Hand-over note after the visit to the kiosk rental firm.

They rent unattended snack kiosks to stations, hospitals and fairs. They need a six-axis robot arm with a two-jaw gripper that takes cans and packed snacks off shelves and drops them into a chute. The kiosks travel by van, serve up to 1,000 items a day and get knocked during restocking. Nobody on site knows robots. We would build 1,500 arms a year. It is a premium product: they pay for uptime.

What they need:

- Reach of 541 mm from the turning axis to the wrist centre. Shelves start close by, so the wrist must also fold back to within 150 mm of the shoulder joint.
- Payload of 3 kg at the tool face, with the gripper mounted. In the jaws: cans of 53 to 66 mm and packs, up to 0.5 kg.
- At least 450°/s on the three main axes and 500°/s on the three wrist axes, serving 300° round the arm.
- At most 32 kg with the gripper, so that two people can exchange it.
- Tool face to ISO 9409-1-31.5-4-M5. The foot takes four M8 screws on a 150 mm square, in a well under the counter 300 mm long and 250 mm wide, mating plugs not counted.
- The kiosk gives 230 V single phase and air at 6 bar. Controller and amplifiers stand in a separate cabinet and are not our job here.
- For later tools, four 4 mm air lines and an eight-wire line (24 V, 2 A) must arrive at the wrist.
- IP40, indoors, packed food only.
- If control is lost, the turning arm must be caught mechanically within 25° past its range, and be reset on site.
- A technician must be able to change belts and zero every axis on site without measuring equipment.

We machine, weld, grind, paint and assemble in house. Regular suppliers do castings, forgings, sheet work, mouldings, extrusions, rubber, springs, gears and electronics.

# The design

The axes are A1 (column), A2 (shoulder), A3 (elbow), A4 (forearm roll), A5 (wrist pitch) and A6 (tool roll).

**Reach, fold and load**

1. **Two equal links of 260 mm.** With 20 mm offsets at shoulder and elbow, the reach is 20 + 260 + √(260² + 20²) = 541 mm. Folded to 155° at A3, the wrist comes within 132 mm of the shoulder. A 320/200 split gives the same reach, but stops at 179 mm and misses the 150 mm asked. The upper arm is hollow on its front side, so that the forearm can fold in.

2. **The stretched arm sets the holding torques.** The payload alone asks 3 kg × 9.81 × 0.595 m = 17.5 Nm of A2. Links, drives and gripper bring my estimate to 50 Nm.

3. **3 kg at the tool face, 0.5 kg in the jaws.** A can sits 323 mm from A5, so 0.5 kg asks 1.6 Nm. There 3 kg would ask 9.5 Nm, and A5 is rated at 5.4.

**Six drives in a slim arm**

4. **Strain wave reducers throughout.** Their crossed-roller output bearings carry each link directly. Each rating is the lower of what the reducer bears and what the motor gives at 70% efficiency, less seal drag.

| Axis | Motor, Nm | Gearing | Held, Nm (estimate) | Rated / peak, Nm | Speed, °/s |
|---|---|---|---|---|---|
| A1 | 1.8 | 50 | none | 51 / 127 | 530 |
| A2 | 1.55 | 50 | 50 | 51 / 127 | 529 |
| A3 | 0.64 | 50 × 32/22 | 22.5 | 32 / 73 | 538 |
| A4 | 0.48 | 50 | 4.7 | 12 / 39 | 600 |
| A5 | 0.16 | 80 | 4.8 | 5.4 / 19 | 600 |
| A6 | 0.13 | 50 | small | 3.7 / 12 | 800 |

5. **Frameless motors at A1, A2 and A4.** Built onto the reducer, the A2 drive is 115 mm long and lies across the arm's hub. At A1 and A4 the shafts are hollow, and the harness runs along the axis.

6. **Belts at A3 and A5.** The A3 reducer sits 46 mm from the arm's middle. Even the small A4 motor, 56 mm long, would end 102 mm out if it stood in line, and the cover ends at 79. So a 60 mm servo lies across the arm and drives an HTD 5M belt. The 22:32 pulleys are needed too: without them the motor gives 0.64 × 50 × 0.7 = 22.4 Nm, no more than the elbow must hold. A5 has a 38 mm servo and an HTD 3M belt with equal pulleys.

7. **A direct 28 mm servo at A6.** Under the A5 output the cast web begins 14.5 mm from the tool axis, and the screw heads 14.35. A 28 mm frame leaves 0.5 and 0.35 mm; a 40 mm frame does not pass. The raw web can stray by as much, so it must be milled there.

**Links held on one cheek**

8. **Column and upper arm each carry the next link on the left cheek only.** A second bearing on the right would fill the space that the harness needs to cross the joint. The right sides are closed by bolted 4 mm steel plates, so the next link slides in sideways. The outer wall of the column's cheek is 11 mm thick, 8 under its cover. Eight M5 screws hold the A2 output by friction: 8 × 6 kN × 0.15 × 23 mm = 166 Nm, against a peak of 127. At a poor friction of 0.11 they hold 121, and the dowel takes the other 6. The wrist gets a second bearing, as its hollow journal still lets the wires through.

9. **Links in A356, gravity die cast on sand cores.** They are hollow, with rooms wider than their mouths. Pressure die casting would wash the sand cores away, and milling 1,500 sets from solid would turn most of the metal into chips. Most walls are 4 to 8 mm, draft is 2°, and machined faces carry 1.5 mm of stock.

**Catching a runaway column**

10. **The A1 stop slips.** A runaway at full reach and load carries about 126 J. A rigid post that stopped it in 2° would load the castings with 126 / 0.035 = 3,600 Nm. Instead the post is welded into a plate that four M5 screws clamp through arc slots of ±22°. It slips at 4 × 6 kN × 2 faces × 0.175 × 68 mm = 570 Nm and comes to rest after 13° on average. Friction scatters, so I expect 360 to 820 Nm and 20 to 9°. At the upper end the cheeks may yield at their edges, so harness and castings are inspected after a crash. If the motor still pushes with its threefold peak, a reducer without losses would pass on 3 × 1.8 × 50 = 270 Nm. The lower end then needs 126 / (360 − 270) = 1.4 rad, or 80°, and even the average 126 / (570 − 270) = 0.42 rad, or 24°. To stop within 20°, a lining let into the base and a steadier clamp must keep the slip between 126 / 0.349 + 270 = 631 Nm and those 820. Tests must show that they can. Polyurethane buffers end the travel of A2 and A3, rubber ones that of A5. Their size still has to be worked out from a runaway's energy.

**Harness and hoses**

11. **One harness, finished and tested before it is threaded.** Its plugs pass the guard tubes, of 23 mm bore at A1 and 19 mm at A4. It twists along A1 and A4, makes a whole turn round A2 that opens and closes like a clock spring, and bends past A3 and A5 under deep covers. An outside dress pack would be easier to change, but would catch on shelves. Past A3 the bend radius is about 18 mm where 21 is advised. This stays open: until the loop gets those 3 mm or a more supple cable, the harness is a wearing part.

12. **The gripper's two air hoses run outside in three clips.** They can be changed without opening the arm. A4 and A6 together can overwind their loop, so every taught motion must be checked for it until the controller limits their sum. I have yet to find that limit.

**Gripper and zeroing**

13. **A bought pneumatic parallel gripper with long jaws.** Faced with silicone, the jaws stand 50 to 90 mm apart. They are 5 mm bent 5052 sheet. At the screw holes 90 N gives 90 × 160 / (35.5 × 5² / 6) = 97 MPa, about half of yield. Fatigue at the holes' edges, with 1,000 grips a day, is not in that sum and may ask for a thicker root. The gripper's maker must also allow 90 × 0.16 = 14 Nm on each slide.

14. **One straight 4 mm gauge zeroes all axes.** At A1, A2, A3 and A5 it slides through one link into the next. At A4 and A6 it stands in a radial hole, and the axis is jogged until a pin touches it.

**Making**

- Base and five links: gravity die cast, milled, painted.
- Seven covers: moulded in PC-ABS. Their shells draw straight off, and 1,500 sets a year pay for the moulds.
- Motor housings, end shields, shafts, A6 housing, tool flange and adapter: turned, with seats that must run true cut in one chucking. Rotor and input shafts are ground.
- Plates, jaws, windows and wedges: laser-cut, and drilled, tapped or bent where needed.
- Jaw facings: die-cut. Wrist buffers: cut from an extruded wedge.
- Bought: reducers, motor parts, servos, brakes, encoders, bearings, seals, belts, pulleys, connectors, fittings, clips and the gripper's actuator.

**Assembly and service**

1. Build the three frameless motors on the bench. Press each wave generator on while the shaft's other end is bare and can stand on an anvil.
2. Fit the A1 drive and stop plate to the base, then the column.
3. Complete the upper arm with the A2 drive and A3 belt drive, and slide it sideways onto the column's cheek.
4. Add the elbow with the A4 drive, the empty forearm and the side plates.
5. Thread and tie the harness while the forearm is open.
6. Fit the A5 drive, wrist, A6 drive, tool flange and bearing plate.
7. Fit the connector panel and covers, zero the axes (A5 with its belt cover off), then mount the gripper and its hoses.

In service, four screws open either belt cover. The brakes sit in the motors, so without its belt a link drops. The zeroing gauge must lock the joint first, at A3 against 22.5 / 0.048 = 470 N. If a belt snaps in service, nothing holds the link: both input shafts need a brake, which the model lacks.

**Check against the brief**

The model that follows still lacks the lining and steadier clamp of the A1 stop, the springs for the belts, the brakes on the A3 and A5 input shafts, the rings that seal A2 and A3, and the milled web in the wrist. All of these hold up its release, and so do the buffers' size and the questions about hoses and packs.

- Reach 541 mm: met. Fold to 150 mm: met, 132.
- 3 kg at the tool face: to be tested. A2 has about 1 Nm to spare when held stretched out, by estimate. Weighed parts must confirm it, or the links must get lighter.
- Cans of 53 to 66 mm: met, 50 to 90 between facings. Packs under 50 mm: missed, so I ask the rental firm which sizes it sells; thin ones need other facings. 0.5 kg in the jaws: met by estimate, about 4 of 5.4 Nm at A5.
- Speeds: met unloaded, 529°/s at the slowest main axis and 600 at the wrist. With 3 kg to be tested, as raising the stretched arm at 450°/s asks 50 × 7.85 / 0.7 = 560 W of the 490 W A2 motor. A3 asks 252 of 200 W and A5 60 of 50. They can hardly grow: behind the A5 motor 4 mm are free. So all motors are ordered to give twice their rated power for 1 s, and even A3 crosses its whole 265° in 0.6 s at 450°/s. At A2 this leaves 980 − 560 = 420 W for speeding up. At 600°/s the A5 motor runs at its limit of 8,000 rpm.
- 300° of service: met, 340°.
- 32 kg: met, 28.6.
- Well of 300 × 250 mm: met for the arm, 260 × 220 over the stop plate's tab and the sweep of the column's lug. Missed for the gripper's hoses, whose slack hangs in a loop outside it, under the counter. I ask the rental firm whether it may stay there. M8 pattern and tool face: met, 10 mm holes on a 150 mm square and four M5 on a 31.5 mm circle.
- 230 V supply and 6 bar air: met, with 230 V motors and 90 N of grip at 6 bar.
- Air and signal lines at the wrist: met, four 4 mm hoses and eight wires, two of them for 2 A, end about 100 mm behind A5.
- IP40: to be tested once A2 and A3 are sealed. The running gaps between the arm's links are 1 mm, right at the probe's size, and the one under the column is 2 mm. Behind that one the probe finds no way in: (90.3 − 90) / 2 = 0.15 mm is open round the reducer's body and (74.4 − 74) / 2 = 0.2 mm round its output. At the right of A2 and A3 the gap leads straight to the harness, so a lip or felt ring must close it.
- Packed food only: met. Silicone facings do the gripping.
- Runaway caught within 25°: missed if the motor still drives at average friction or less, otherwise to be tested. The lug meets the post up to 3° past the range, and the plate then drags an estimated 9 to 20°. Reset on site: met. With the A1 cover off, the turning column frees each clamp screw, 68 − 49 = 19 mm outside its side plate.
- Zeroing on site: met, with one plain gauge.
- Belt change without measuring equipment: missed. Hand tools do the rest, but the tension has to be set with a frequency meter. Springs of set force must tension both belts instead; their size has to be worked out.
- 1,000 servings a day, van rides and knocks: to be tested, the harness past A3 first.
- Cost: not costed.

design.py (build123d, millimetres) builds the pieces and their assembly, and ends with product, the parts list, where each made piece names the folder of its shop programs. Its other words: bodies: what moves as one, the first standing still; joins: how the copies of a body hold; joints: a tree, each at 0 in the pose drawn; couples: gears, screws, belts and cables; order: each copy with the way it comes from, and how far; show: about six seconds of the product at work; stands: false if it is held, hung or bolted down; mounted: what a wall, door or bench holds; yearly: how many are made in a year; spec: the ratings, loads, sizes and flows of such a product; drives: what moves each axis; tools: tool points with their payload; unit: two parts of one bought reducer or screw; harnesses: wires and cables with their ends, holds and runs, cut to length. Part 1 of 5:

FILE: design.py
"""Six-axis arm of 541 mm reach and 3 kg payload, with the two-jaw gripper of a snack kiosk.

Each link is built about its own axis: x runs along the link, z is up when the link lies level.
The drives lie on the robot's left side (+y), the cables on its right (-y).
"""

import math
from bisect import bisect
from collections import namedtuple
from functools import cache
from itertools import accumulate, pairwise
from types import SimpleNamespace as Sizes

from build123d import *


# ---------------------------------------------------------------- axes
SHOULDER_X, SHOULDER_Z = 20, 345
UPPER_LENGTH, ELBOW_OFFSET, FORE_LENGTH, FLANGE_X = 260, 20, 260, 75
BASE_HEADING = 126
POSE = dict(A1=-54, A2=-145, A3=75, A4=42, A5=-103, A6=20)
TRAVEL = dict(A1=(-170, 170), A2=(-170, 50), A3=(-110, 155), A4=(-175, 175), A5=(-120, 120), A6=(-350, 350))
SPEED = dict(A1=530, A2=529, A3=538, A4=600, A5=600, A6=800)

# ---------------------------------------------------------------- fits and allowances
STOCK = 1.5  # on cast faces that are machined
DRAFT = 2
LEAD = 0.5  # lead-in chamfer
PLAY = 0.04  # pilots, off the male part
BOND = 0.06  # bonded seats, off the male part
JOURNAL = 0.008  # under ball bearings: k5, and m5 up to 10 mm
SLIP = 0.03  # play of seats that take retaining compound
FLOAT = 0.3  # behind the second bearing of a shaft, which finds its own place before the compound sets
PITCH = {2: 0.4, 2.5: 0.45, 3: 0.5, 4: 0.7, 5: 0.8, 6: 1}
CLEAR = {2: 2.4, 2.5: 2.9, 3: 3.4, 4: 4.5, 5: 5.5, 6: 6.6, 8: 9}
CAP_HEAD = {2: (3.8, 1.5), 2.5: (4.5, 2), 3: (5.5, 2.5), 4: (7, 3), 5: (8.5, 4), 6: (10, 5)}  # ISO 4762: across, key
BUTTON_HEAD = {3: (5.7, 1.65, 2), 4: (7.6, 2.2, 2.5), 5: (9.5, 2.75, 3)}  # ISO 7380: across, high, key
SUNK_HEAD = {3: (6.72, 2), 4: (8.96, 2.5)}  # ISO 10642: across, key
LOCK_WASHER = (4.3, 8, 0.5)  # DIN 6798 A: bore, across, thick
WIDE_WASHER = (3.2, 9, 0.8)  # ISO 7093
NUT = (4, 7, 3.2)  # ISO 4032: thread, across flats, high
HEX_HEAD = (7, 2.8)  # ISO 4017 M4: across flats, high
KEYS = {8: (2, 6, 1.2, 1), 10: (3, 10, 1.8, 1.4), 11: (4, 10, 2.5, 1.8)}  # DIN 6885 A, by the shaft: square, long, depth in the shaft, depth in the hub
DIMPLE = (3, 1)  # the small round marks on links and covers: across, deep
WELL = Sizes(boss=9.6, hole=6.4, floor=2)  # where a cover's M3 screw is sunk

# ---------------------------------------------------------------- drives
# Strain wave units: catalogue gear sets, on output bearings made to the robot maker's order. z = 0 is the input face, and the teeth begin at z = wave.
# Bare sets, across x long: cup 25 is 85 x 32, cup 20 is 70 x 29, short cup 20 is 70 x 14, short cup 14 is 50 x 11. Their own holes: 12 on 62 in size 20, 6 on 44 in size 14.
# At A1, A2 and A6 the bearing's flange goes round the circular spline, and its holes lie 1.5 or more outside the set.
# At A3, A4 and A5 it lies on the spline's face and is no wider, and the screws pass through the set's own holes; tapped is how much of the flange is threaded for them.
# rpm is the most that a set takes in grease; at full speed A1 and A2 ask 4,420, A3 4,480, A4 5,000, A5 8,000 and A6 6,670.
# holes and threads are (count, circle, size); pin is the dowel that clocks the next link, on a circle of pin_circle.
DOWEL, SMALL_DOWEL = (4, 10), (3, 8)  # ISO 2338: across, long
GEAR_A1 = Sizes(kind="high-torque cup", size=25, ratio=50, rated=51, peak=127, rpm=5600, flange=114, thick=12, body=90, output=74, length=44, wave=3.5, recess=68,
                holes=(8, 104, 5), tapped=0, threads=(8, 48, 5), pin=DOWEL, pin_circle=60, shaft=28, bore=25, seal=80, grams=(1200, 420, 160))
GEAR_A2 = Sizes(kind="high-torque cup", size=25, ratio=50, rated=51, peak=127, rpm=5600, flange=100, thick=16, body=74, output=62, length=44, wave=3.5, recess=68,
                holes=(8, 92.5, 4), tapped=0, threads=(8, 46, 5), pin=DOWEL, pin_circle=46, shaft=23, bore=0, seal=80, grams=(750, 290, 175))
GEAR_A3 = Sizes(kind="high-torque cup", size=20, ratio=50, rated=33, peak=73, rpm=6500, flange=70, thick=12.5, body=58, output=48, length=38, wave=1, recess=53,
                holes=(12, 62, 3), tapped=5, threads=(8, 34, 4), pin=SMALL_DOWEL, pin_circle=40, shaft=10, bore=0, seal=55, grams=(255, 150, 95))
GEAR_A4 = Sizes(kind="short cup", size=20, ratio=50, rated=17, peak=39, rpm=6500, flange=70, thick=14, body=56, output=48, length=25, wave=3.5, recess=53,
                holes=(12, 62, 3), tapped=0, threads=(6, 34, 3), pin=SMALL_DOWEL, pin_circle=38, shaft=23, bore=20, seal=55, grams=(200, 100, 85))
GEAR_A5 = Sizes(kind="short cup", size=14, ratio=80, rated=5.4, peak=19, rpm=8500, flange=50, thick=9, body=43, output=35, length=19, wave=1, recess=36,
                holes=(6, 44, 3), tapped=4.5, threads=(6, 22, 3), pin=SMALL_DOWEL, pin_circle=26, shaft=8, bore=0, seal=37, grams=(85, 60, 33))
GEAR_A6 = Sizes(kind="short cup", size=14, ratio=50, rated=3.7, peak=12, rpm=8500, flange=63, thick=12, body=43, output=35, length=19, wave=1, recess=38,
                holes=(12, 57, 3), tapped=0, threads=(6, 13, 3), pin=SMALL_DOWEL, pin_circle=27, shaft=5, bore=0, seal=41, grams=(190, 62, 34))
EFFICIENCY, OVERLOAD = 0.7, 3  # of a warm reducer; a motor's peak over its rated torque
SEAL_DRAG = 0.075  # N for each mm round a seal's lip
# Frameless motors; the harness runs through the shafts of A1 and A4. z = 0 is the flange's seat in the link; bearings and seals are (bore, outside, width).
# tight is the interference of a wave generator on its ground shaft; inner_seal closes a hollow shaft on its guard tube.
# foot is the flange that is screwed to the link: the reducer's at A1 and A2. At A4 its screws are sunk under the reducer, whose own stand between them.
FOOT_A4 = Sizes(flange=77, holes=(6, 69, 3), pin=SMALL_DOWEL, counterbore=5)
MOTOR_A1 = Sizes(gear=GEAR_A1, foot=GEAR_A1, watts=570, torque=1.8, stator=85, stack=23, winding=6, gap=58, rotor=46, housing=94, flange=5, bearing=(30, 42, 7), seal=(30, 37, 4), inner_seal=(25, 32, 4), bore=26, tight=0.04,
                 brake=(68, 15, 1.5), encoder=(52, 10), circle=60, tube=1, grams=(680, 12, 150, 300, 37, 45, 30))
MOTOR_A2 = Sizes(gear=GEAR_A2, foot=GEAR_A2, watts=490, torque=1.55, stator=70, stack=23, winding=4, gap=51, rotor=40, housing=78, flange=5, bearing=(25, 37, 7), seal=(25, 32, 4), inner_seal=None, bore=0, tight=0.03,
                 brake=(56, 15, 1.3), encoder=(36, 8), circle=50, grams=(415, 7, 120, 190, 26, 22, 15))
MOTOR_A4 = Sizes(gear=GEAR_A4, foot=FOOT_A4, watts=150, torque=0.48, stator=54, stack=14, winding=4, gap=39, rotor=31, housing=62, flange=10, bearing=(25, 32, 4), seal=(25, 32, 4), inner_seal=(20, 26, 4), bore=21, tight=0.03,
                 brake=(46, 11, 0.3), encoder=(35, 9), circle=41, tube=0.5, grams=(160, 5, 42, 80, 17, 18, 8))
POTTING = Sizes(skin=0.6, slots=12, slot=(2, 1.5))  # epoxy over the end windings and in the slots' mouths: the basic insulation to the housing
SHIELD = Sizes(thick=4, spigot=2, rim=2, lip=1.2, notch=12)
SEAL_BOSS = 3
POWER_SOCKET, SIGNAL_SOCKET = (9, 7.4), (9, 6.4)
TUBE_COLLAR, TUBE_CONE = (1, 2), (0.4, 0.8)  # how much wider or narrower than the guard tube, and how long
# Servo motors with brake and encoder. z = 0 is the flange face.
SERVO_A3 = Sizes(frame=60, corner=8, length=86, pilot=50, pilot_high=3, circle=70, screw=4, shaft=11, shaft_long=30, flat=1, watts=200, torque=0.64, grams=(1020, 230))
SERVO_A5 = Sizes(frame=38, corner=4, length=68, pilot=30, pilot_high=2.5, circle=45, screw=3, shaft=8, shaft_long=17, flat=0.5, watts=50, torque=0.16, grams=(420, 80))
SERVO_A6 = Sizes(frame=28, corner=3, length=76, pilot=20, pilot_high=2, circle=32, screw=2.5, shaft=5, shaft_long=15, flat=0.5, watts=40, torque=0.13, grams=(250, 45))
# Belts; pulleys are the teeth on the motor and on the reducer, and only the first has flanges; plane is the y of the belt's middle.
# land and back are how far a belt's inner and outer face lie from its cords
BELT_A3 = Sizes(kind="HTD 5M", pitch=5, teeth=82, wide=9, pulleys=(22, 32), depth=2.1, land=0.57, back=1.1, face=12, rim=1.5, flange=39, plane=67, motor_z=32, grams=(14, 33, 54))
BELT_A5 = Sizes(kind="HTD 3M", pitch=3, teeth=82, wide=6, pulleys=(20, 20), depth=1.1, land=0.45, back=0.5, face=6.6, rim=0.8, flange=22, plane=49.5, motor_z=-6, grams=(4, 7, 5))
KEY_BACK = 1  # a pulley's key lies so far behind the belt's middle
# An input shaft runs in a bearing next to its pulley, which ends at y = shoulder, and in a pilot bearing in the reducer's output.
INPUT_A3 = Sizes(gear=GEAR_A3, belt=BELT_A3, bearing=(10, 22, 6), pilot=(8, 16, 5), seat=46, shoulder=58, lip=1.5, tight=0.03)
INPUT_A5 = Sizes(gear=GEAR_A5, belt=BELT_A5, bearing=(8, 19, 6), pilot=(5, 11, 5), seat=39, shoulder=45, lip=0.8, tight=0.02)
WRIST_BEARING = (35, 44, 5)

# ---------------------------------------------------------------- base, sunk in the counter
BASE = Sizes(foot=179, foot_high=16, corner=14, bolts=150, bolt_hole=10, pins=(58, 82), lower=176, upper=163, top=184, wall=8, deck=14, recess=(168, 6.5), cover_thick=4, cover_circle=154, ribs=(-110, -66, -22, 22, 66, 110),
             back=-128, box=(128, 116), box_top=172, window=(94, 16, 158), bar=(-32, 20))
PANEL = Sizes(wide=114, low=6, high=168, thick=2, screws=[(y, z) for y in (-52, 52) for z in (20, 87, 154)], motor=(0, 36), motor_hole=(52, 26), motor_screws=66,
              air=[(y, 66) for y in (-33, -17, -1, 15)], earth=(35, 66), data=(-28, 88), zeroing=(0, 88), user=(28, 88))
MOTOR_CONTACTS = [(5 * column - 17.5, 4 * row - 8) for column in range(8) for row in range(5)]
MOTOR_SOCKETS, MOTOR_EARTH = [(13 * column - 17, row) for row in (-6, 6) for column in range(3)], (20, 0)  # behind the motor connector
M12 = Sizes(thread=16, back=8, hole=12.2, nut=(12, 15, 2.5))
BOARD = Sizes(long=88, wide=54, thick=1.6, holes=(80, 46), z=129, standoff=8)
STOP_PLATE = Sizes(outer=200, inner=GEAR_A1.body + 0.3, thick=4, tab=(150, 48), circle=136, post=110)
# The stop plate is a friction brake, centred on the reducer. Four M5 screws at 6 kN clamp it through arc slots, so that it slips at 570 N m (360 to 820 as friction scatters).
# With the motor off, a runaway at full speed, reach and load brings 126 J and drags it 9 to 20 degrees, with 7.8 kN at most on the post. It is then slackened and set back.
# A motor that still drives can drag it to the end of its slots.
STOP_SLOT = Sizes(swing=22, screw=5, counterbore=(10, 1.7))
STOP_POST = Sizes(d=16, high=20, play=0.2, weld=2.5, sleeve=22)  # its foot is bevelled, welded into the plate from below and dressed flush

# ---------------------------------------------------------------- rotating column
# Rungs: a section's front (x, z) and back (x, z), its half width, and how full it is (2 is an ellipse).
COLUMN_RUNGS = ((88, 190, -88, 190, 88, 2), (86, 206, -88, 208, 88, 2), (75, 225, -88, 230, 87, 2.1), (51, 246, -87, 256, 87, 2.2), (40, 266, -84, 286, 86, 2.5),
                (46, 287, -70, 316, 86, 2.9), (60, 304, -47, 347, 85, 3.4), (70, 318, -30, 372, 85, 3.6))
COLUMN = Sizes(foot=190, floor=202, wall=8, fork=45, saddle=(4, 281), slope=36, access=60, output=68, web=6, recess=58, hub=92, core_hole=(-24, 268, 30),
               boss=(220, 13, 98), guide=94, small_boss=(255, 9, 89), zero=(130, 58, 60), stop=(38.5, 254.3, 29), stop_pad=12,
               plate_screws=((52, 206), (-52, 206), (-60, 268), (20, 256)), slot=(-11, 250, 42, 54), slot_corner=12, tie=(-12, 289), earth=(-42, 244), opening=86, dimples=((9, 87.7, 195), (-6, 87.9, 195)))
LUG = Sizes(tip=110, wide=10, flare=22, blend=12, root=70, tip_top=199, root_top=222)
A1_COVER = Sizes(wall=2.5, screws=((40, 222), (-54, 226), (-54, 300), (-7, 383), (64, 361)))
A2_COVER = Sizes(wall=2.5, gap=0.5, screws=((-14, 77, 306), (8, 79, 215), (-56, 55, 209)),
                 edge=((17, 206), (14, 235), (16, 268), (33, 304), (50, 334), (50, 362), (32, 380), (8, 381), (-14, 366), (-40, 328), (-62, 284), (-69, 240), (-67, 200)))
# The harness makes a whole turn round A2, which opens and closes like a clock spring and never bends backward
A2_COIL = ((4, -72, 318), (30, -75, 334), (42, -72, 358), (20, -66, 376), (-10, -57, 358), (-9, -46, 324), (26, -40, 308), (56, -38, 336))
SADDLE_PLATE = Sizes(thick=1, wide=72, back=-78, slope=32, buffers=((-70, -22), (-70, 22)))
TIE_MOUNT = Sizes(long=16, wide=9, high=5)
# Zeroing is done with a straight 4 mm gauge, at these angles. At A1, A2, A3 and A5 it slides through a reamed guide in one link into a reamed seat in the next.
# At A4 and A6 it stands in a radial hole, and the axis is jogged in its plus direction until a pin that lies along the axis touches its side.
ZERO = dict(A1=0, A2=-90, A3=96, A4=80, A5=0, A6=0)
GAUGE_SEAT = (4, 6)  # H7: across, deep
A4_PIN = Sizes(size=(3, 14), radius=36, sunk=6, gauge=115.5, angle=180)  # gauge and angle place the radial hole
A6_PIN = Sizes(size=(4, 40), radius=GEAR_A6.holes[1] / 2, sunk=8, gauge=67, angle=195)  # angle places the pin, between two screws
STOP_PAD = Sizes(long=30, wide=24, thick=4, on_arm=((0, 0.66), (2, 0.5)))
WRIST_BUFFER = Sizes(long=30, edge=35, wide=16, thin=1, slope=31)
EDGE_GUARD = 1.5  # strip in the plates' cable openings
TUBE_BUSH = Sizes(grip=3, flare=3, wall=1.5, flange=2, play=0.1, tight=0.08, seat=2, barb=0.4)  # at the guard tubes' mouths; seat is the encoder's back wall
BUFFER = Sizes(d=12, high=10, stud=4, stud_long=7, pitch=14)

# ---------------------------------------------------------------- upper arm
# Side outline at the fork's faces, as (x, z, how far the covers' flat lies inside it).
ARM_OUTLINE = ((-54, 0, 12), (-47, 27, 12), (-27, 47, 12), (0, 54, 12), (32, 55, 12), (64, 59, 12), (95, 69, 12), (125, 77, 12), (157, 78, 12), (190, 72, 12), (222, 62, 12), (252, 52, 12),
               (277, 42, 12), (297, 26, 12), (305, 0, 12), (297, -26, 12), (275, -42, 12), (250, -44, 14), (226, -35, 16), (200, -25, 18), (170, -22, 19), (136, -23, 20), (100, -27, 20),
               (64, -37, 17), (31, -48, 14), (0, -54, 12), (-27, -47, 12), (-47, -27, 12))
ARM_CORNERS = (3, 12, 16, 25)  # where hub, back, elbow and front meet
ARM = Sizes(half=44, crown=3.5, seam=66, shoulder=69, side=79, wall=7, ramp=(80, 0.2, 0.53), blend=18, pocket=((134, -27), (182, 2), (182, 22), (165, 64), (126, 86)), pocket_corner=10, root_blend=8, tray=50, motor_face=44, plate_seat=51,
            ring=(112, 12), pad=84, opening=98, adjust=2, post=51, bar=(64, -14), zero=(38, 48, 57), heads=54, overrun=3.5, plate_thick=4, plate_from=134,
            plate_screws=((173, 13), (140, 69), (147, -13)), tie=(164, -2), earth=(162, 42))
ARM_RIBS = Sizes(wide=10, lines=(((172, 9.5), (229, -7)), ((183, 29), (235, 20)), ((167, 51), (238, 39))), floor=(182, 55))  # stiffen the elbow's cheek, beside the belt's spans
A3_COVER = Sizes(wall=2.5, screws=((237, -28), (99, -14), (114, 62), (272, 32)), dimples=((202, 1), (213, 15)))
ARM_COVER = Sizes(wall=2.5, screws=((97, -19), (118, 69)), plate_screws=((226, -22), (240, 43)))
MOTOR_PLATE = Sizes(thick=3, eye=12, hub=40, hole=16, tab=(40, 12, 16), aside=10, screw_high=11)

# ---------------------------------------------------------------- elbow housing
ELBOW_SEAM = 120
ELBOW_RUNGS = tuple((x, top, x, low, half, n) for x, top, low, half, n in ((ELBOW_SEAM + STOCK, 63, -23, 43, 2), (100, 63, -25, 43, 2.1), (70, 62, -31, 42, 2.4), (42, 60, -41, 42, 2.8), (20, 58, -46, 42, 3), (7, 58, -46, 42, 3)))
ELBOW = Sizes(half=43, hub=83, wall=6, web=6, ring=7, opening=66, bar=(27, -19), dimple=(6, 6.5, 58), clip=(112, 64), boss=(87, 30, 43), earth=(-10, -4, -25))
ELBOW_COVER = Sizes(wall=2, gap=0.5, angle=-48, long=62, wide=48, shift=-4, screws=((-22, -6, 40.5), (-22, 14, 40.5), (24, -15, 38.5), (24, 15, 39.5)), window=(26, 32))

# ---------------------------------------------------------------- forearm and wrist
FORE_BACK = ELBOW_SEAM + 1 - FORE_LENGTH
FORE_RUNGS = tuple((x, high, x, -high, half, n) for x, high, half, n in ((FORE_BACK, 43, 44, 2), (-128, 43, 51, 2.5), (-115, 42, 56, 3.2), (-100, 42, 57, 4), (-70, 40, 57, 4.6), (-35, 37, 57, 5), (-12, 35, 57, 5), (0, 35, 57, 5)))
FORE = Sizes(fork=36, root=-68, blend=8, wall=4, back_wall=8, seam=48, tray=42, pad=62, pad_top=44.5, motor_face=36, adjust=1.5, heads=43, guide=(-37, 45.5), bush=22, window=(-24, 27, -24, 28), notch=(-122, -88, 33, 29),
             plate_thick=6, plate_screws=((-125, 10), (-125, -10), (-78, 23)), plate_window=(26, 22), way=(-112, 22, 10), tie_slot=(-109.5, 10.5, 13, 5), tie=(-72, 9), earth=(-50, -20),
             socket=(-112.5, 23), ports=[(x, z) for x in (-98.5, -89.5) for z in (18.5, 27.5)])
A5_COVER = Sizes(wall=2, screws=((19, -11), (-36, -22), (-62, 23), (-118, -6)))
WRIST_COVER = Sizes(wall=2, screws=((-71, 29), (-66, -24), (-28, -21), (-111, -23)), well=(-103.2, 23, 37, 19))
PORT_PLATE = Sizes(thick=8, y=(-34, 29), high=70, screws=((-28, 30), (23, 31), (-28, -30), (23, -30)), tension_y=23)
WRIST = Sizes(half=35, barrel=67, body=64, face=38, tail=-46, nose=43, room=(-24, 15, 20), web=4, journal_bore=30, gauge=28.5)
A4_LOOP = Sizes(spread=5, way=((27, -95, -16), (27, -145, -16), (25, -195, -17), (25, -250, -14), (29, -314, -6)))  # the leads' slack round the A3 axis, as radius, angle and y
LEAD_BUSH = Sizes(long=12, grip=4, wall=1.5, holes=((1, 3.6), (-5, 1.9)))  # holds the A6 leads in the wrist's journal
A6_HOUSING = Sizes(d=66, wall=6, long=16, spigot=3, counterbore=3)
TOOL_FLANGE = Sizes(d=40, recess=(20, 6), circle=31.5, thread=5, pin=5)  # ISO 9409-1-31.5-4-M5

# ---------------------------------------------------------------- gripper, along x from the wrist centre
ADAPTER = Sizes(d=50, thick=10, skirt=13, pilot=4)
BOX = Sizes(high=114, wide=50, back=12, step=5, plate=8, front=193, window=3, hole=(105, 12), hose=(106, 36), hose_hole=12, back_screws=(93.5, 32), counterbore=6, window_screws=(108, 186), slot=(137, 24, 8), tab=14)
ACTUATOR = Sizes(back=160, front=190, wide=38, slide=(24, 24, 7), gap=22, closes=9, opens=11, ports=18, screws=(167, 179))
VALVE = Sizes(d=16, long=38)
# The facings stand 50 to 90 apart, round a can of 53 to 66; wings and wedges pass each other as they close. 90 N at the tip bends the root to 98 MPa.
# The jaws are rated for 0.5 kg, which with the gripper takes 4 of the 5.4 N m of A5; the arm's 3 kg hold only close to its flange.
JAW = Sizes(thick=5, bend=7.5, wide=40, outside=42, tip=362, wing=78, wing_edge=4, wing_aside={1: 1, -1: 8}, root=10, screws=(15.5, 25))
FACING = Sizes(long=74, wide=38, thick=3, corner=3)
WEDGE = Sizes(back=210, long=70, high=32, thick=12, aside=1, steps=5, screws=(218, 240))

# ---------------------------------------------------------------- outer hose
CLIP = Sizes(foot=12, high=12, block=(20, 16, 12), gap=7, bore=7, stud=4, stud_long=6)
CLIP_COLUMN, CLIP_ARM = (-24, 89, 273), (201, ARM.side, 31)


# ================================================================ places and plain bodies
def left(x, y, z):
    """A place whose z axis points to the robot's left; right, fore, aft and under likewise."""
    return Plane((x, y, z), (1, 0, 0), (0, 1, 0)).location


def right(x, y, z):
    return Plane((x, y, z), (1, 0, 0), (0, -1, 0)).location


def fore(x, y, z):
    return Plane((x, y, z), (0, 1, 0), (1, 0, 0)).location


def aft(x, y, z):
    return Plane((x, y, z), (0, -1, 0), (-1, 0, 0)).location


def under(x, y, z):
    return Plane((x, y, z), (1, 0, 0), (0, 0, -1)).location


def polar(radius, angle):
    return radius * math.cos(math.radians(angle)), radius * math.sin(math.radians(angle))


def sliding(d):
    """A spigot that slides into a bore of d; a large one has more play."""
    return d - PLAY * (1 if d < 80 else 2.5)


def circle_of(at, count, circle, z=0, start=None):
    """Places evenly spread on a bolt circle, half a step off the x axis unless start is given."""
    start = 180 / count if start is None else start
    return [at * Pos(*polar(circle / 2, start + k * 360 / count), z) for k in range(count)]


def turned(profile, at=Location()):
    """A profile of (diameter, z) revolved about z."""
    with BuildPart() as body:
        with BuildSketch(Plane.XZ):
            with BuildLine():
                Polyline([(d / 2, z) for d, z in profile], close=True)
            make_face()
        revolve(axis=Axis.Z)
    return at * body.part.solid()


def rod(at, d, low, high, taper=0):
    """A round bar along a place's z axis, which narrows upward by taper degrees."""
    return turned([(0, low), (d, low), (d - 2 * (high - low) * math.tan(math.radians(taper)), high), (0, high)], at)


def ring(bore, outside, low, high, at=Location()):
    return turned([(bore, low), (outside, low), (outside, high), (bore, high)], at)


def slab(at, long, wide, low, high, radius=0, taper=0):
    """A rounded rectangle about a place, extruded along its z axis."""
    with BuildPart() as body:
        with BuildSketch(Plane.XY.offset(low)):
            RectangleRounded(long, wide, radius) if radius else Rectangle(long, wide)
        extrude(amount=high - low, taper=taper)
    return at * body.part.solid()


def block(x0, x1, y0, y1, z0, z1):
    return slab(Pos((x0 + x1) / 2, (y0 + y1) / 2), x1 - x0, y1 - y0, z0, z1)


def across(points, y0, y1):
    """A side outline of (x, z), extruded across the link."""
    return Solid.extrude(Face(Wire.make_polygon([(x, y0, z) for x, z in points])), (0, y1 - y0, 0))


# ================================================================ sculpted bodies
def quarters(rung):
    """A rung's section as four curves; both halves lean in from the parting at y = 0 by the draft."""
    ax, az, bx, bz, half, n = rung
    middle, reach = Vector(ax + bx, 0, az + bz) / 2, Vector(ax - bx, 0, az - bz) / 2
    lean = half * math.tan(math.radians(DRAFT)) / reach.length
    fine = [(abs(math.cos(t)) ** (2 / n) * (1 - lean * math.sin(t) ** (2 / n)), math.sin(t) ** (2 / n)) for t in (k * math.pi / 400 for k in range(200))] + [(0, 1)]
    run = [0, *accumulate(math.dist(p, q) for p, q in zip(fine, fine[1:]))]
    spots = [(bisect(run, s := run[-1] * k / 6) - 1, s) for k in range(6)]
    unit = [[p + (q - p) * (s - run[i]) / (run[i + 1] - run[i]) for p, q in zip(fine[i], fine[i + 1])] for i, s in spots] + [fine[-1]]
    curves = []
    for u, v in ((reach, Vector(0, half, 0)), (reach, Vector(0, -half, 0)), (-reach, Vector(0, -half, 0)), (-reach, Vector(0, half, 0))):
        ways = [(v - u * lean) * (run[-1] / 6), u * (-run[-1] / 6)]
        curves.append(Edge.make_spline([middle + u * p + v * q for p, q in unit], ways, parameters=list(range(7)), scale=False))
    return curves


def evened(rungs, count=13):
    """Rungs at even steps, on curves that pass through the given ones and never overshoot them."""
    steps = [(math.dist(a[:2], b[:2]) + math.dist(a[2:4], b[2:4])) / 2 for a, b in zip(rungs, rungs[1:])]
    rates = [[(v - u) / h for u, v in zip(a, b)] for a, b, h in zip(rungs, rungs[1:], steps)]
    slopes = [rates[0], *([2 * p * q / (p + q) if p * q > 0 else 0 for p, q in zip(a, b)] for a, b in zip(rates, rates[1:])), rates[-1]]
    run, out = [0, *accumulate(steps)], []
    for i in range(count - 1):
        k = bisect(run, s := i * run[-1] / (count - 1)) - 1
        t, h = (s - run[k]) / steps[k], steps[k]
        out.append([(1 + 2 * t) * (1 - t) ** 2 * a + t * (1 - t) ** 2 * h * p + t * t * (3 - 2 * t) * b + t * t * (t - 1) * h * q for a, b, p, q in zip(rungs[k], rungs[k + 1], slopes[k], slopes[k + 1])])
    return out + [list(rungs[-1])]


@cache
def limb(rungs, wall=0):
    """A smooth body through the rungs, or the room that lies wall inside it. The last rung is turned half round to close the end."""
    rows, inner = evened(rungs), []
    for k, row in enumerate(rows):
        before, after = rows[max(k - 1, 0)], rows[min(k + 1, len(rows) - 1)]
        along = Vector(row[0] - row[2], row[1] - row[3]).normalized()
        edges = [Vector(after[i] - before[i], after[i + 1] - before[i + 1]) for i in (0, 2)]
        a, b = (wall / (1 if row is rows[-1] else along.cross(edge.normalized()).length) for edge in edges)
        side = wall * math.hypot(1, (after[4] - before[4]) / edges[0].length)
        inner.append((row[0] - a * along.X, row[1] - a * along.Y, row[2] + b * along.X, row[3] + b * along.Y, row[4] - side, row[5]))
    trunk = Solid.make_loft([Wire(quarters(row)) for row in inner])
    (ax, az, bx, bz, *_), (px, pz, *_) = inner[-1], inner[-2]
    pivot = Axis(((ax + bx) / 2, 0, (az + bz) / 2), Vector(ax - bx, 0, az - bz).cross(Vector(ax - px, 0, az - pz)))
    seam = trunk.faces().filter_by(GeomType.PLANE).sort_by_distance(pivot.position)[0]
    dome = [Face.revolve(curve, 180, pivot) for curve in quarters(inner[-1])[:2]]
    return Solid(Shell([face for face in trunk.faces() if not face.is_same(seam)] + dome)).fix()


def arm_section(y, wall=0, flat=False):
    """The upper arm's side outline at y, wall inside its crowned skin; flat gives the covers' outer face."""
    points = []
    for k, (x, z, bevel) in enumerate(ARM_OUTLINE):
        (x0, z0, _), (x1, z1, _) = ARM_OUTLINE[k - 1], ARM_OUTLINE[(k + 1) % len(ARM_OUTLINE)]
        inset = wall + (bevel if flat else ARM.crown * ((y / ARM.half) ** 2 - 1))
        points.append(Vector(x, y, z) + Vector(z1 - z0, 0, x0 - x1).normalized() * inset)
    count, curves = len(points), []
    for first, last in zip(ARM_CORNERS, ARM_CORNERS[1:] + (ARM_CORNERS[0] + count,)):
        ways = [(points[(k + 1) % count] - points[(k - 1) % count]) * 0.52 for k in (first, last)]
        curves.append(Edge.make_spline([points[k % count] for k in range(first, last + 1)], ways, parameters=list(range(last - first + 1)), scale=False))
    return curves


def arm_body(y0, y1):
    return Solid.make_loft([Wire(arm_section(y)) for y in (y0, (y0 + y1) / 2, y1)])


def banded(sections):
    """A body of ruled bands from each section to the next."""
    bands = [Face.make_surface_from_curves(a, b) for low, high in zip(sections, sections[1:]) for a, b in zip(low, high)]
    return Solid(Shell(bands + [Face(Wire(sections[k])) for k in (0, -1)])).fix()


def arm_ramp(side, wall=0, blend=0):
    """The room beside the hub in which the column's cheek turns, grown by wall."""
    start, skew, slope = ARM.ramp
    start, y0, y1 = start - 100 * skew + wall * (math.hypot(1, slope) - slope), ARM.half - wall, 100
    plan = Face(Wire.make_polygon([(x, side * y, -100) for x, y in ((-120, y0), (start, y0), (start + (y1 - y0) * slope, y1), (-120, y1))]))
    if blend:
        plan = plan.fillet_2d(blend + wall, plan.vertices().sort_by_distance((start, side * y0, -100))[:1])
    return Solid.extrude(plan, (200 * skew, 0, 200))


# ================================================================ machined features
# Each stands on a place whose z axis points out of the metal.
Facing = namedtuple("Facing", "name at long wide radius", defaults=(0,))
Seat = namedtuple("Seat", "name at steps cored", defaults=(0,))  # steps: (diameter, depth, "H7" or "")
Drill = namedtuple("Drill", "name at d depth tap thread sink ream flat", defaults=(0, 0, 0, False, False))


def tapped(name, places, size, thread, through=False):
    """Tapped holes; each is drilled three pitches deeper than its thread."""
    pitch = PITCH[size]
    thread += 2 * pitch * through
    return [Drill(name, at, round(size - pitch, 2), thread + 3 * pitch, size, thread) for at in places]


def drilled(name, places, d, depth, **more):
    return [Drill(name, at, d, depth, **more) for at in places]


def gauge_seat(axis, at):
    return Drill(f"{axis} gauge seat", at, *GAUGE_SEAT, ream=True)


def gauge_guide(axis, at, long):
    return Drill(f"{axis} gauge guide", at, GAUGE_SEAT[0], long + 1, ream=True)


def pin_to_gauge(pin):
    """The angle between a zeroing pin and the radial gauge that it touches."""
    return math.degrees(math.asin((pin.size[0] + GAUGE_SEAT[0]) / 2 / pin.radius))


def removed(feature):
    """The metal that a feature takes away."""
    if isinstance(feature, Facing):
        return slab(feature.at, feature.long, feature.wide, 0, STOCK + 0.2, feature.radius)
    if isinstance(feature, Seat):
        profile, top = [(0, 3)], 0
        for d, depth, fit in feature.steps:
            mouth = [(d + 2 * LEAD, -top), (d, -top - LEAD)] if fit else [(d, -top)]
            profile += ([(mouth[0][0], 3)] + mouth[not fit:] if top == 0 else mouth) + [(d, -depth)]
            top = depth
        return turned(profile + [(0, -top)], feature.at)
    d, point = feature.tap or feature.d, 0 if feature.flat else 0.3 * feature.d
    mouth = [(feature.sink, 3), (feature.sink, 0), (d, (d - feature.sink) / 2)] if feature.sink else [(d, 3 if feature.flat else 0.1)]
    thread = [(d, -feature.thread), (feature.d, -feature.thread)] if feature.tap else []
    return turned([(0, mouth[0][1]), *mouth, *thread, (feature.d, -feature.depth), (0, -feature.depth - point)], feature.at)


def cored(seat, beyond=0):
    """The sand that leaves a seat its stock, with a print before its mouth."""
    profile, top = [(0, 14)], 14
    for d, depth, _ in seat.steps:
        floor = -depth - beyond if beyond and depth == seat.steps[-1][1] else STOCK - depth
        profile += [(d - 2 * STOCK, top), (d - 2 * STOCK, floor)]
        top = floor
    return turned(profile + [(0, top)], seat.at)


def machined(blank, features, core=None):
    with BuildPart() as piece:
        add(blank)
        if core:
            add(core, mode=Mode.SUBTRACT)
        for kind in (Facing, Seat, Drill):
            if cuts := [removed(f) for f in features if isinstance(f, kind)]:
                add(cuts, mode=Mode.SUBTRACT)
    return piece.part


# ================================================================ where the drives sit
def pulley_radii(belt):
    return [teeth * belt.pitch / (2 * math.pi) for teeth in belt.pulleys]


def belt_span(belt):
    """The distance between the pulleys' centres."""
    (small, large), free = pulley_radii(belt), (belt.teeth - sum(belt.pulleys) / 2) * belt.pitch
    return (free + math.sqrt(free**2 - 8 * (large - small) ** 2)) / 4


def motor_x(belt):
    return -math.sqrt(belt_span(belt) ** 2 - belt.motor_z**2)


PILOT = 2  # how far a reducer's output stands in the next link
A1_DRIVE = Pos(0, 0, COLUMN.foot + PILOT - GEAR_A1.length - MOTOR_A1.flange)
A2_DRIVE = left(0, COLUMN.output - GEAR_A2.length - MOTOR_A2.flange, 0)
A3_GEAR = right(UPPER_LENGTH, INPUT_A3.seat, 0)
A3_MOTOR = left(UPPER_LENGTH + motor_x(BELT_A3), ARM.motor_face, BELT_A3.motor_z)
A4_DRIVE = fore(ELBOW_SEAM + 1 + PILOT - GEAR_A4.length - MOTOR_A4.flange, 0, ELBOW_OFFSET)
A5_GEAR = right(0, INPUT_A5.seat, 0)
A5_MOTOR = left(motor_x(BELT_A5), FORE.motor_face, BELT_A5.motor_z) * Rot(0, 0, 90)
A6_MOTOR = fore(WRIST.face, 0, 0)
A6_GEAR = fore(WRIST.face + A6_HOUSING.wall, 0, 0)
A1_CLOCK, A2_CLOCK, A4_CLOCK = Rot(0, 0, 90), Rot(0, 0, -90), Rot(0, 0, 240)  # turn the drives' sockets clear of the harness
A4_GEAR_CLOCK = Rot(0, 0, 180 / GEAR_A4.holes[0])
GEARS = dict(A1=GEAR_A1, A2=GEAR_A2, A3=GEAR_A3, A4=GEAR_A4, A5=GEAR_A5, A6=GEAR_A6)
# Each reducer's output face, in the link that is bolted to it.
OUTPUTS = dict(A1=Pos(0, 0, COLUMN.foot + PILOT), A2=left(SHOULDER_X, COLUMN.output, SHOULDER_Z), A3=right(0, INPUT_A3.seat - GEAR_A3.length, 0), A4=fore(FORE_BACK + PILOT, 0, 0),
               A5=A5_GEAR * Pos(0, 0, GEAR_A5.length), A6=A6_GEAR * Pos(0, 0, GEAR_A6.length))


def flange_holes(at, gear, z=0):
    return circle_of(at, *gear.holes[:2], z, 0)


def output_holes(at, gear, z=0):
    return circle_of(at, *gear.threads[:2], z)


def output_dowel(axis, depth):
    gear = GEARS[axis]
    return Drill(f"{axis} output dowel", OUTPUTS[axis] * under(gear.pin_circle / 2, 0, 0), gear.pin[0], depth, ream=True)


def tie_screws(at, gear, z=0):
    """Two places between the flange's holes, for the screws that keep a reducer on its motor."""
    return circle_of(at, 2, gear.holes[1], z, 180 / gear.holes[0])


def drive_dowel(at, gear, z=0):
    """The place of the pin that clocks reducer, motor and link."""
    return at * Pos(*polar(gear.holes[1] / 2, -180 / gear.holes[0]), z)


def motor_holes(at, servo, z=0):
    return circle_of(at, 2, servo.circle, z, 135)


# ================================================================ base
PANEL_AT = aft(BASE.back, 0, 0)
A1_DEPTH = BASE.top - A1_DRIVE.position.Z
A1_SEAT = Seat("A1 drive seat", Pos(0, 0, BASE.top), ((GEAR_A1.flange, A1_DEPTH, "H7"), (MOTOR_A1.housing + 1, A1_DEPTH + BASE.deck + 1, "")), True)
BASE_BOLTS = [Pos(x * BASE.bolts / 2, y * BASE.bolts / 2, BASE.foot_high - 1) for x in (-1, 1) for y in (-1, 1)]
BASE_PINS = [under(s * BASE.pins[0], s * BASE.pins[1], 0) for s in (-1, 1)]
BOTTOM_SCREWS = circle_of(under(0, 0, BASE.recess[1]), 4, BASE.cover_circle)
STOP_SCREWS = circle_of(Pos(0, 0, BASE.top), 4, STOP_PLATE.circle, start=0)
A1_GAUGE = Pos(*polar(-COLUMN.guide, -ZERO["A1"]), BASE.top)
PANEL_SCREWS = [aft(BASE.back, y, z) for y, z in PANEL.screws]
POST_AT = Pos(-STOP_PLATE.post, 0, BASE.top)


@cache
def base_skin():
    with BuildPart() as skin:
        with BuildSketch(Plane.YZ.offset(BASE.back)) as box:  # connector box
            Polygon((-BASE.box[0] / 2, -STOCK), (BASE.box[0] / 2, -STOCK), (BASE.box[1] / 2, BASE.box_top), (-BASE.box[1] / 2, BASE.box_top), align=None)
            fillet(box.vertices().group_by(Axis.Y)[-1], 8)
        extrude(amount=-BASE.back)
        add(turned([(0, -STOCK), (BASE.lower, -STOCK), (BASE.upper, BASE.top + STOCK), (0, BASE.top + STOCK)]))
        add(slab(Pos(BASE.back + 29, 0), 56, STOP_PLATE.tab[1] - 4, BASE.box_top - 1, BASE.top + STOCK, 12, DRAFT))  # bears the stop plate's tab
        add(slab(Location(), BASE.foot, BASE.foot, -STOCK, BASE.foot_high, BASE.corner, DRAFT))
        add([rod(at, BASE.bolt_hole, -BASE.foot_high - 1, 2, -DRAFT) for at in BASE_BOLTS], mode=Mode.SUBTRACT)
    return skin.part


@cache
def base_core():
    wall, well, deck = BASE.wall, GEAR_A1.flange + 2 * BASE.wall, A1_DRIVE.position.Z - BASE.deck
    wide, low, high = BASE.window
    with BuildPart() as core:
        add(turned([(0, -16), (BASE.lower - 2 * wall, -16), (BASE.lower - 2 * wall, 0), (BASE.upper - 2 * wall, BASE.top - wall), (0, BASE.top - wall)]))
        rib = across([(BASE.lower / 2 - wall - 4, BASE.foot_high), (100, BASE.foot_high), (100, BASE.top), (well / 2 - 8, BASE.top), (well / 2 - 8, deck - 2)], -wall / 2, wall / 2)
        add([Rot(0, 0, angle) * rib for angle in BASE.ribs], mode=Mode.SUBTRACT)
        add(slab(aft(0, 0, (low + high) / 2), wide, high - low, well / 2 - 8, -BASE.back + 10, 6))
        add(rod(Location(), well, deck, BASE.top), mode=Mode.SUBTRACT)
        add(block(BASE.back - 20, BASE.back, -70, 70, -16, BASE.box_top + 6))  # print behind the panel's seat
        add([rod(at, 16, -16, STOCK) for at in BOTTOM_SCREWS] + [rod(at, 13, -14, 0) for at in STOP_SCREWS], mode=Mode.SUBTRACT)
        add([slab(left(BASE.bar[0], 0, BASE.bar[1]), 10, 10, -80, 80, 3), slab(aft(BASE.bar[0], 0, BASE.bar[1] - 1), 8, 7, 0, 62, 3)], mode=Mode.SUBTRACT)  # bridge for the harness tie
        add(cored(A1_SEAT, 3))
    return core.part


def base_features():
    """From above, from below, and from above again."""
    above = [Facing("Top", Pos((BASE.back + BASE.upper / 2) / 2, 0, BASE.top), BASE.upper / 2 - BASE.back + 4, BASE.upper + 4), A1_SEAT, gauge_seat("A1", A1_GAUGE),
             *tapped("Drive screws", flange_holes(A1_DRIVE, GEAR_A1), 5, 10), Drill("Drive dowel", drive_dowel(A1_DRIVE * A1_CLOCK, GEAR_A1), GEAR_A1.pin[0] + 0.1, 4),
             *tapped("Stop plate screws", STOP_SCREWS, STOP_SLOT.screw, 14, True)]
    below = [Facing("Mounting face", under((BASE.back + BASE.foot / 2) / 2, 0, 0), BASE.foot / 2 - BASE.back + 8, BASE.foot + 4), Seat("Cover recess", under(0, 0, 0), ((*BASE.recess, ""),), BASE.cover_circle - 20),
             *tapped("Cover screws", BOTTOM_SCREWS, 4, 9), *drilled("Locating pins", BASE_PINS, 6, BASE.foot_high + 3, ream=True)]
    return above, below, drilled("Spot faces", BASE_BOLTS, 18, 0, flat=True)


def base_jig_holes():
    return tapped("Panel screws", PANEL_SCREWS, 4, 9)


def make_base():
    return machined(base_skin(), sum(base_features(), base_jig_holes()), base_core())


# ================================================================ covers
Cover = namedtuple("Cover", "outer inner wells holes bosses", defaults=((), ()))


def well_bosses(cover):
    return [rod(at, WELL.boss, 0, 45, -0.6) for at in cover.wells] + list(cover.bosses)


def well_pins(cover):
    """The wells in which the screw heads lie, and other holes from outside."""
    profile = [(0, -0.5), (CLEAR[3], -0.5), (CLEAR[3], WELL.floor), (WELL.hole, WELL.floor), (WELL.hole + 1.5, 45), (0, 45)]
    return [turned(profile, at) for at in cover.wells] + list(cover.holes)


def moulded(cover):
    with BuildPart() as room:
        add(cover.inner)
        add(well_bosses(cover), mode=Mode.SUBTRACT)
    with BuildPart() as shell:
        add(cover.outer)
        add(room.part, mode=Mode.SUBTRACT)
        add(well_pins(cover), mode=Mode.SUBTRACT)
    return shell.part


def beyond(y):
    """All that lies further from the middle than y."""
    return block(-400, 400, min(y, 9 * y), max(y, 9 * y), -200, 500)


def trimmed(body, keep, *cuts):
    with BuildPart() as part:
        add(body)
        add(keep, mode=Mode.INTERSECT)
        for cut in cuts:
            add(cut, mode=Mode.SUBTRACT)
    return part.part


def outline_at(body, y):
    """A body's section at y, laid flat with z along the sheet's y."""
    return Plane.XZ.offset(-y).to_local_coords(trimmed(body, beyond(y)).faces().filter_by(Plane.XZ).sort_by(SortBy.AREA)[-1])


# ================================================================ rotating column
A2_AXIS = left(SHOULDER_X, 0, SHOULDER_Z)
A2_DEPTH = COLUMN.output - COLUMN.fork
A2_POCKET = Seat("A2 output seat", right(SHOULDER_X, COLUMN.fork, SHOULDER_Z), ((GEAR_A2.body + 3, A2_DEPTH - PILOT, ""), (GEAR_A2.output, A2_DEPTH, "H7")), True)
COLUMN_PLATE_SCREWS = [right(x, -COLUMN.fork, z) for x, z in COLUMN.plate_screws]
A1_WELLS = [right(x, -COLUMN.fork - ARM.plate_thick, z) for x, z in A1_COVER.screws]
A2_WELLS = [left(*spot) for spot in A2_COVER.screws]
SADDLE_BUFFERS = [Pos(x, y, COLUMN.saddle[1]) for x, y in SADDLE_PLATE.buffers]
A2_STOP = Pos(COLUMN.stop[0], 0, COLUMN.stop[1]) * Rot(0, COLUMN.stop[2], 0)
FRONT_BUFFERS = [A2_STOP * Pos(0, k * BUFFER.pitch) for k in (-1, 0, 1)]
A2_ZERO = A2_AXIS * Rot(0, 0, -COLUMN.zero[0]) * Pos(COLUMN.zero[1], 0, COLUMN.zero[2])
A1_ZERO = aft(-COLUMN.boss[2], 0, COLUMN.boss[0])


def saddle(wall=0):
    """The room between the cheeks in which the upper arm swings, grown by wall."""
    x, z = COLUMN.saddle[0] - wall * math.tan(math.radians(COLUMN.slope / 2)), COLUMN.saddle[1] - wall
    run, fall = polar(66, COLUMN.slope)
    return across([(-110, z), (x, z), (x + run, z - fall), (110, z - fall), (110, 420), (-110, 420)], -100, COLUMN.fork + wall)


def a2_cover_edge(grow):
    """The A2 cover's outline, grown, drawn with draft through the left cheek."""
    edge, last = [Vector(point) for point in A2_COVER.edge], len(A2_COVER.edge) - 1
    ways = [(edge[min(k + 1, last)] - edge[max(k - 1, 0)]).normalized() for k in range(last + 1)]
    with BuildPart() as prism:
        for y, draft in ((COLUMN.fork + 1, 0.8), (COLUMN.fork + 61, -0.8)):
            points = [point + Vector(way.Y, -way.X - (k in (0, last))) * (grow + draft) for k, (point, way) in enumerate(zip(edge, ways))]
            with BuildSketch(Plane.XZ.offset(-y)):
                with BuildLine():
                    Spline(points)
                    Line(points[-1], points[0])
                make_face()
        loft(ruled=True)
    return prism.part

@cache
def column_skin():
    with BuildPart() as lug:  # meets the stop post
        for side in (1, -1):
            with BuildSketch(Plane.XZ):
                Polygon((LUG.root, COLUMN.foot), (LUG.tip, COLUMN.foot), (LUG.tip, LUG.tip_top), (LUG.root, LUG.root_top), align=None)
            extrude(amount=side * 30, taper=DRAFT)
        with BuildSketch() as plan:
            half = LUG.wide / 2 + (LUG.tip - LUG.root) * math.tan(math.radians(LUG.flare))
            Polygon((LUG.root, -half), (LUG.tip + LUG.wide / 2 / math.tan(math.radians(LUG.flare)), 0), (LUG.root, half), align=None)
            Circle(COLUMN_RUNGS[0][0] - 2)
            fillet(plan.vertices().filter_by_position(Axis.X, LUG.root, LUG.tip), LUG.blend)
        extrude(amount=LUG.root_top, mode=Mode.INTERSECT)
    with BuildPart() as skin:
        add(limb(COLUMN_RUNGS))
        add(beyond(-COLUMN.fork - STOCK), mode=Mode.SUBTRACT)
        add(lug.part)
        add(rod(A1_ZERO, COLUMN.boss[1] + 2, -14, 0, 4))
        add(rod(aft(-COLUMN.small_boss[2], 0, COLUMN.small_boss[0]), COLUMN.small_boss[1] + 2, -5, 0, 12))
        add(slab(A2_ZERO * Pos(-4, 0), 20, 14, COLUMN.fork - COLUMN.zero[2], 0, 3, DRAFT))
    return skin.part


@cache
def column_core():
    (x, z, d), recess = COLUMN.core_hole, A2_COVER.wall + A2_COVER.gap
    with BuildPart() as core:
        add(limb(COLUMN_RUNGS, COLUMN.wall))
        add(beyond(COLUMN.fork - COLUMN.wall) - limb(COLUMN_RUNGS, recess + COLUMN.wall), mode=Mode.SUBTRACT)  # this cheek carries the arm, and keeps its full wall under the A2 cover
        add(saddle(6), mode=Mode.SUBTRACT)
        add(block(-100, 100, -100, 100, 0, COLUMN.foot + COLUMN.wall), mode=Mode.SUBTRACT)
        add(rod(Location(), GEAR_A1.output + 12, COLUMN.foot, COLUMN.floor + 1, 20), mode=Mode.SUBTRACT)
        add(rod(A2_AXIS, COLUMN.hub + 8, 0, 100), mode=Mode.SUBTRACT)
        add([rod(at, 20, -14, 40) for at in COLUMN_PLATE_SCREWS], mode=Mode.SUBTRACT)
        add([rod(at, 17, -11, 30) for at in A2_WELLS], mode=Mode.SUBTRACT)
        add(slab(A2_STOP, BUFFER.pitch, 3 * BUFFER.pitch, -COLUMN.stop_pad, 0, 6), mode=Mode.SUBTRACT)
        add(saddle())
        add(slab(A2_STOP, BUFFER.pitch + 1, 3 * BUFFER.pitch + 1, 0, 10, 7, -DRAFT))  # pocket for the front buffers
        add(cored(A2_POCKET))
        add(rod(Location(), COLUMN.access, COLUMN.floor + 30, SHOULDER_Z))  # a driver reaches the A1 screws
        add(a2_cover_edge(A2_COVER.gap + 0.2) - limb(COLUMN_RUNGS, recess))
        add(rod(left(x, 0, z), d, 60, 100))  # print under the A2 cover; its hole clears the hose clip's nut
        add(rod(Location(), GEAR_A1.bore + 8, COLUMN.foot - 5, COLUMN.floor + 5))
        add(block(-120, 120, -100, 100, COLUMN.foot - 15, COLUMN.foot))  # print under the foot
    return core.part


def column_features():
    web = COLUMN.output + COLUMN.web
    return [
        Facing("Side plate seat", right(0, -COLUMN.fork, (COLUMN.foot + COLUMN.saddle[1]) / 2), 160, COLUMN.saddle[1] - COLUMN.foot + 4),
        A2_POCKET,
        *drilled("A2 output screws", output_holes(A2_POCKET.at, GEAR_A2, -A2_DEPTH), CLEAR[5], COLUMN.web + 1),
        output_dowel("A2", COLUMN.web + 2),
        *tapped("Side plate screws", COLUMN_PLATE_SCREWS, 4, 9),
        Seat("A1 output seat", under(0, 0, COLUMN.foot), ((GEAR_A1.output, PILOT, "H7"),), GEAR_A1.bore + 8),
        *drilled("A1 output screws", output_holes(under(0, 0, COLUMN.foot + PILOT), GEAR_A1), CLEAR[5], COLUMN.floor - COLUMN.foot),
        output_dowel("A1", 6),
        gauge_guide("A1", under(-COLUMN.guide, 0, COLUMN.boss[0] - COLUMN.boss[1] / 2 - 0.5), COLUMN.boss[1] + 1),
        Seat("Recess for screw heads", A2_AXIS * Pos(0, 0, web + 10), ((COLUMN.recess, 10, ""),)),
        *[Seat("Cover boss seats", at * Pos(0, 0, 15), ((WELL.boss + 2.4, 15, ""),)) for at in A2_WELLS],
        *tapped("Cover screws", A2_WELLS, 3, 6),
        *drilled("Dimples", [left(*spot) for spot in COLUMN.dimples], *DIMPLE),
        gauge_guide("A2", A2_ZERO, COLUMN.zero[2] - COLUMN.fork),
        *drilled("Spot faces", output_holes(Pos(0, 0, COLUMN.floor), GEAR_A1), 10, 0, flat=True),
        *tapped("Buffers", SADDLE_BUFFERS, BUFFER.stud, 7, True),
        Drill("Sight hole of the A1 guide", A1_ZERO, 3, COLUMN.boss[2] - COLUMN.guide),
    ]


def column_jig_holes():
    return tapped("Front buffers", FRONT_BUFFERS, BUFFER.stud, 8.2)


def make_column():
    return machined(column_skin(), column_features() + column_jig_holes(), column_core())


def a1_cover():
    def floor(z):
        return Pos(0, -COLUMN.fork, z) * Rot(-1, 0, 0) * block(-150, 150, -100, 100, -50, 0)

    outer = trimmed(limb(COLUMN_RUNGS), beyond(-COLUMN.fork), floor(COLUMN.foot + 0.2))
    inner = trimmed(limb(COLUMN_RUNGS, A1_COVER.wall), beyond(1 - COLUMN.fork), floor(COLUMN.foot + 0.2 + A1_COVER.wall))
    return Cover(outer, inner, A1_WELLS)


def make_a1_cover():
    return moulded(a1_cover())


def a2_cover():
    clip = left(*CLIP_COLUMN)
    outer = trimmed(limb(COLUMN_RUNGS), a2_cover_edge(0)) + rod(clip, CLIP.foot + 5, -5.5, 0, 5)
    inner = limb(COLUMN_RUNGS, A2_COVER.wall) + rod(clip, CLIP.foot, -8, -A2_COVER.wall, 5)
    return Cover(outer, inner, A2_WELLS, [rod(clip, CLEAR[CLIP.stud], -A2_COVER.wall - 0.5, 5)])


def make_a2_cover():
    return moulded(a2_cover())


# ================================================================ upper arm
A2_SEAT_DEPTH = ARM.half - A2_DRIVE.position.Y
A2_SEAT = Seat("A2 drive seat", left(0, ARM.half, 0), ((GEAR_A2.flange, A2_SEAT_DEPTH, "H7"), (MOTOR_A2.housing + 1, A2_SEAT_DEPTH + ARM.ring[1] + 1, "")), True)
ARM_PLATE_SCREWS = [right(x, -ARM.half, z) for x, z in ARM.plate_screws]
A3_WELLS = [left(x, ARM.seam, z) for x, z in A3_COVER.screws]
ARM_WELLS = [right(x, -ARM.half, z) for x, z in ARM_COVER.screws] + [right(x, -ARM.half - ARM.plate_thick, z) for x, z in ARM_COVER.plate_screws]
A2_GAUGE = left(0, ARM.half, 0) * Rot(0, 0, -COLUMN.zero[0] - ZERO["A2"]) * Pos(COLUMN.zero[1], 0)
A3_ZERO = left(UPPER_LENGTH, 0, 0) * Rot(0, 0, -ARM.zero[0]) * Pos(ARM.zero[1], 0, ARM.zero[2])
A3_HEADS = flange_holes(left(UPPER_LENGTH, ARM.heads, 0), GEAR_A3)


def input_seat(name, at, drive):
    """The pilot of a belt-driven reducer and the bore for its input bearing, cut in one set-up."""
    depth = drive.shoulder - at.position.Y
    return Seat(name, at, ((drive.gear.flange, drive.seat - at.position.Y, "H7"), (drive.bearing[1] + SLIP, depth, "H7"), (shoulder(drive.bearing), depth + drive.lip + 1, "")))


def boss_top(drive):
    """The y at which the boss for an input bearing ends."""
    return drive.shoulder + drive.lip


def arm_pocket(wall=0):
    """The fork in which the elbow housing folds, grown by wall. Its floor is blended into the cheek that carries the elbow."""
    floor = (Axis.X, ARM.pocket[0][0] + 1, ARM.pocket[1][0] + 1)
    with BuildPart() as pocket:
        with BuildSketch(Plane.XZ.offset(70)) as side:
            Polygon((ARM.pocket[0][0], -70), (330, -70), (330, ARM.pocket[-1][1]), *ARM.pocket[::-1], align=None)
            if wall:
                offset(amount=wall, kind=Kind.INTERSECTION)
            else:
                fillet(side.vertices().filter_by_position(*floor), ARM.pocket_corner)
        extrude(amount=-70 - (ARM.tray if wall else ARM.half + 1))
        if not wall:
            fillet(pocket.edges().group_by(Axis.Y)[-1].filter_by_position(*floor), ARM.root_blend)
    return pocket.part


def folded(end):
    """The elbow's place when it has run past the lower (0) or the upper (1) end of its range, through the pad."""
    return Pos(UPPER_LENGTH, 0) * Rot(0, TRAVEL["A3"][end] + (2 * end - 1) * ARM.overrun, 0)


def arm_trough(wall=0):
    """The room in which the folded forearm rolls, grown by wall"""
    neck, belly = 2 * (FORE_RUNGS[0][4] + 1 + wall), 2 * (FORE_RUNGS[-1][4] + 1 + wall)
    return turned([(0, -10 - wall), (neck, -10 - wall), (neck, 0), (belly, 18), (belly, 160), (0, 160)], folded(1) * fore(ELBOW_SEAM, 0, ELBOW_OFFSET))


def clip_recess(wall=0):
    """The room for the elbow's hose clip, grown by wall"""
    long, wide, high = CLIP.block
    return slab(folded(0) * left(ELBOW.clip[0], 0, ELBOW.clip[1]), wide + 1 + 2 * wall, 2 * high + 1 + 2 * wall, -long / 2 - 2 - wall, long / 2 + 2 + wall, 4 + wall)
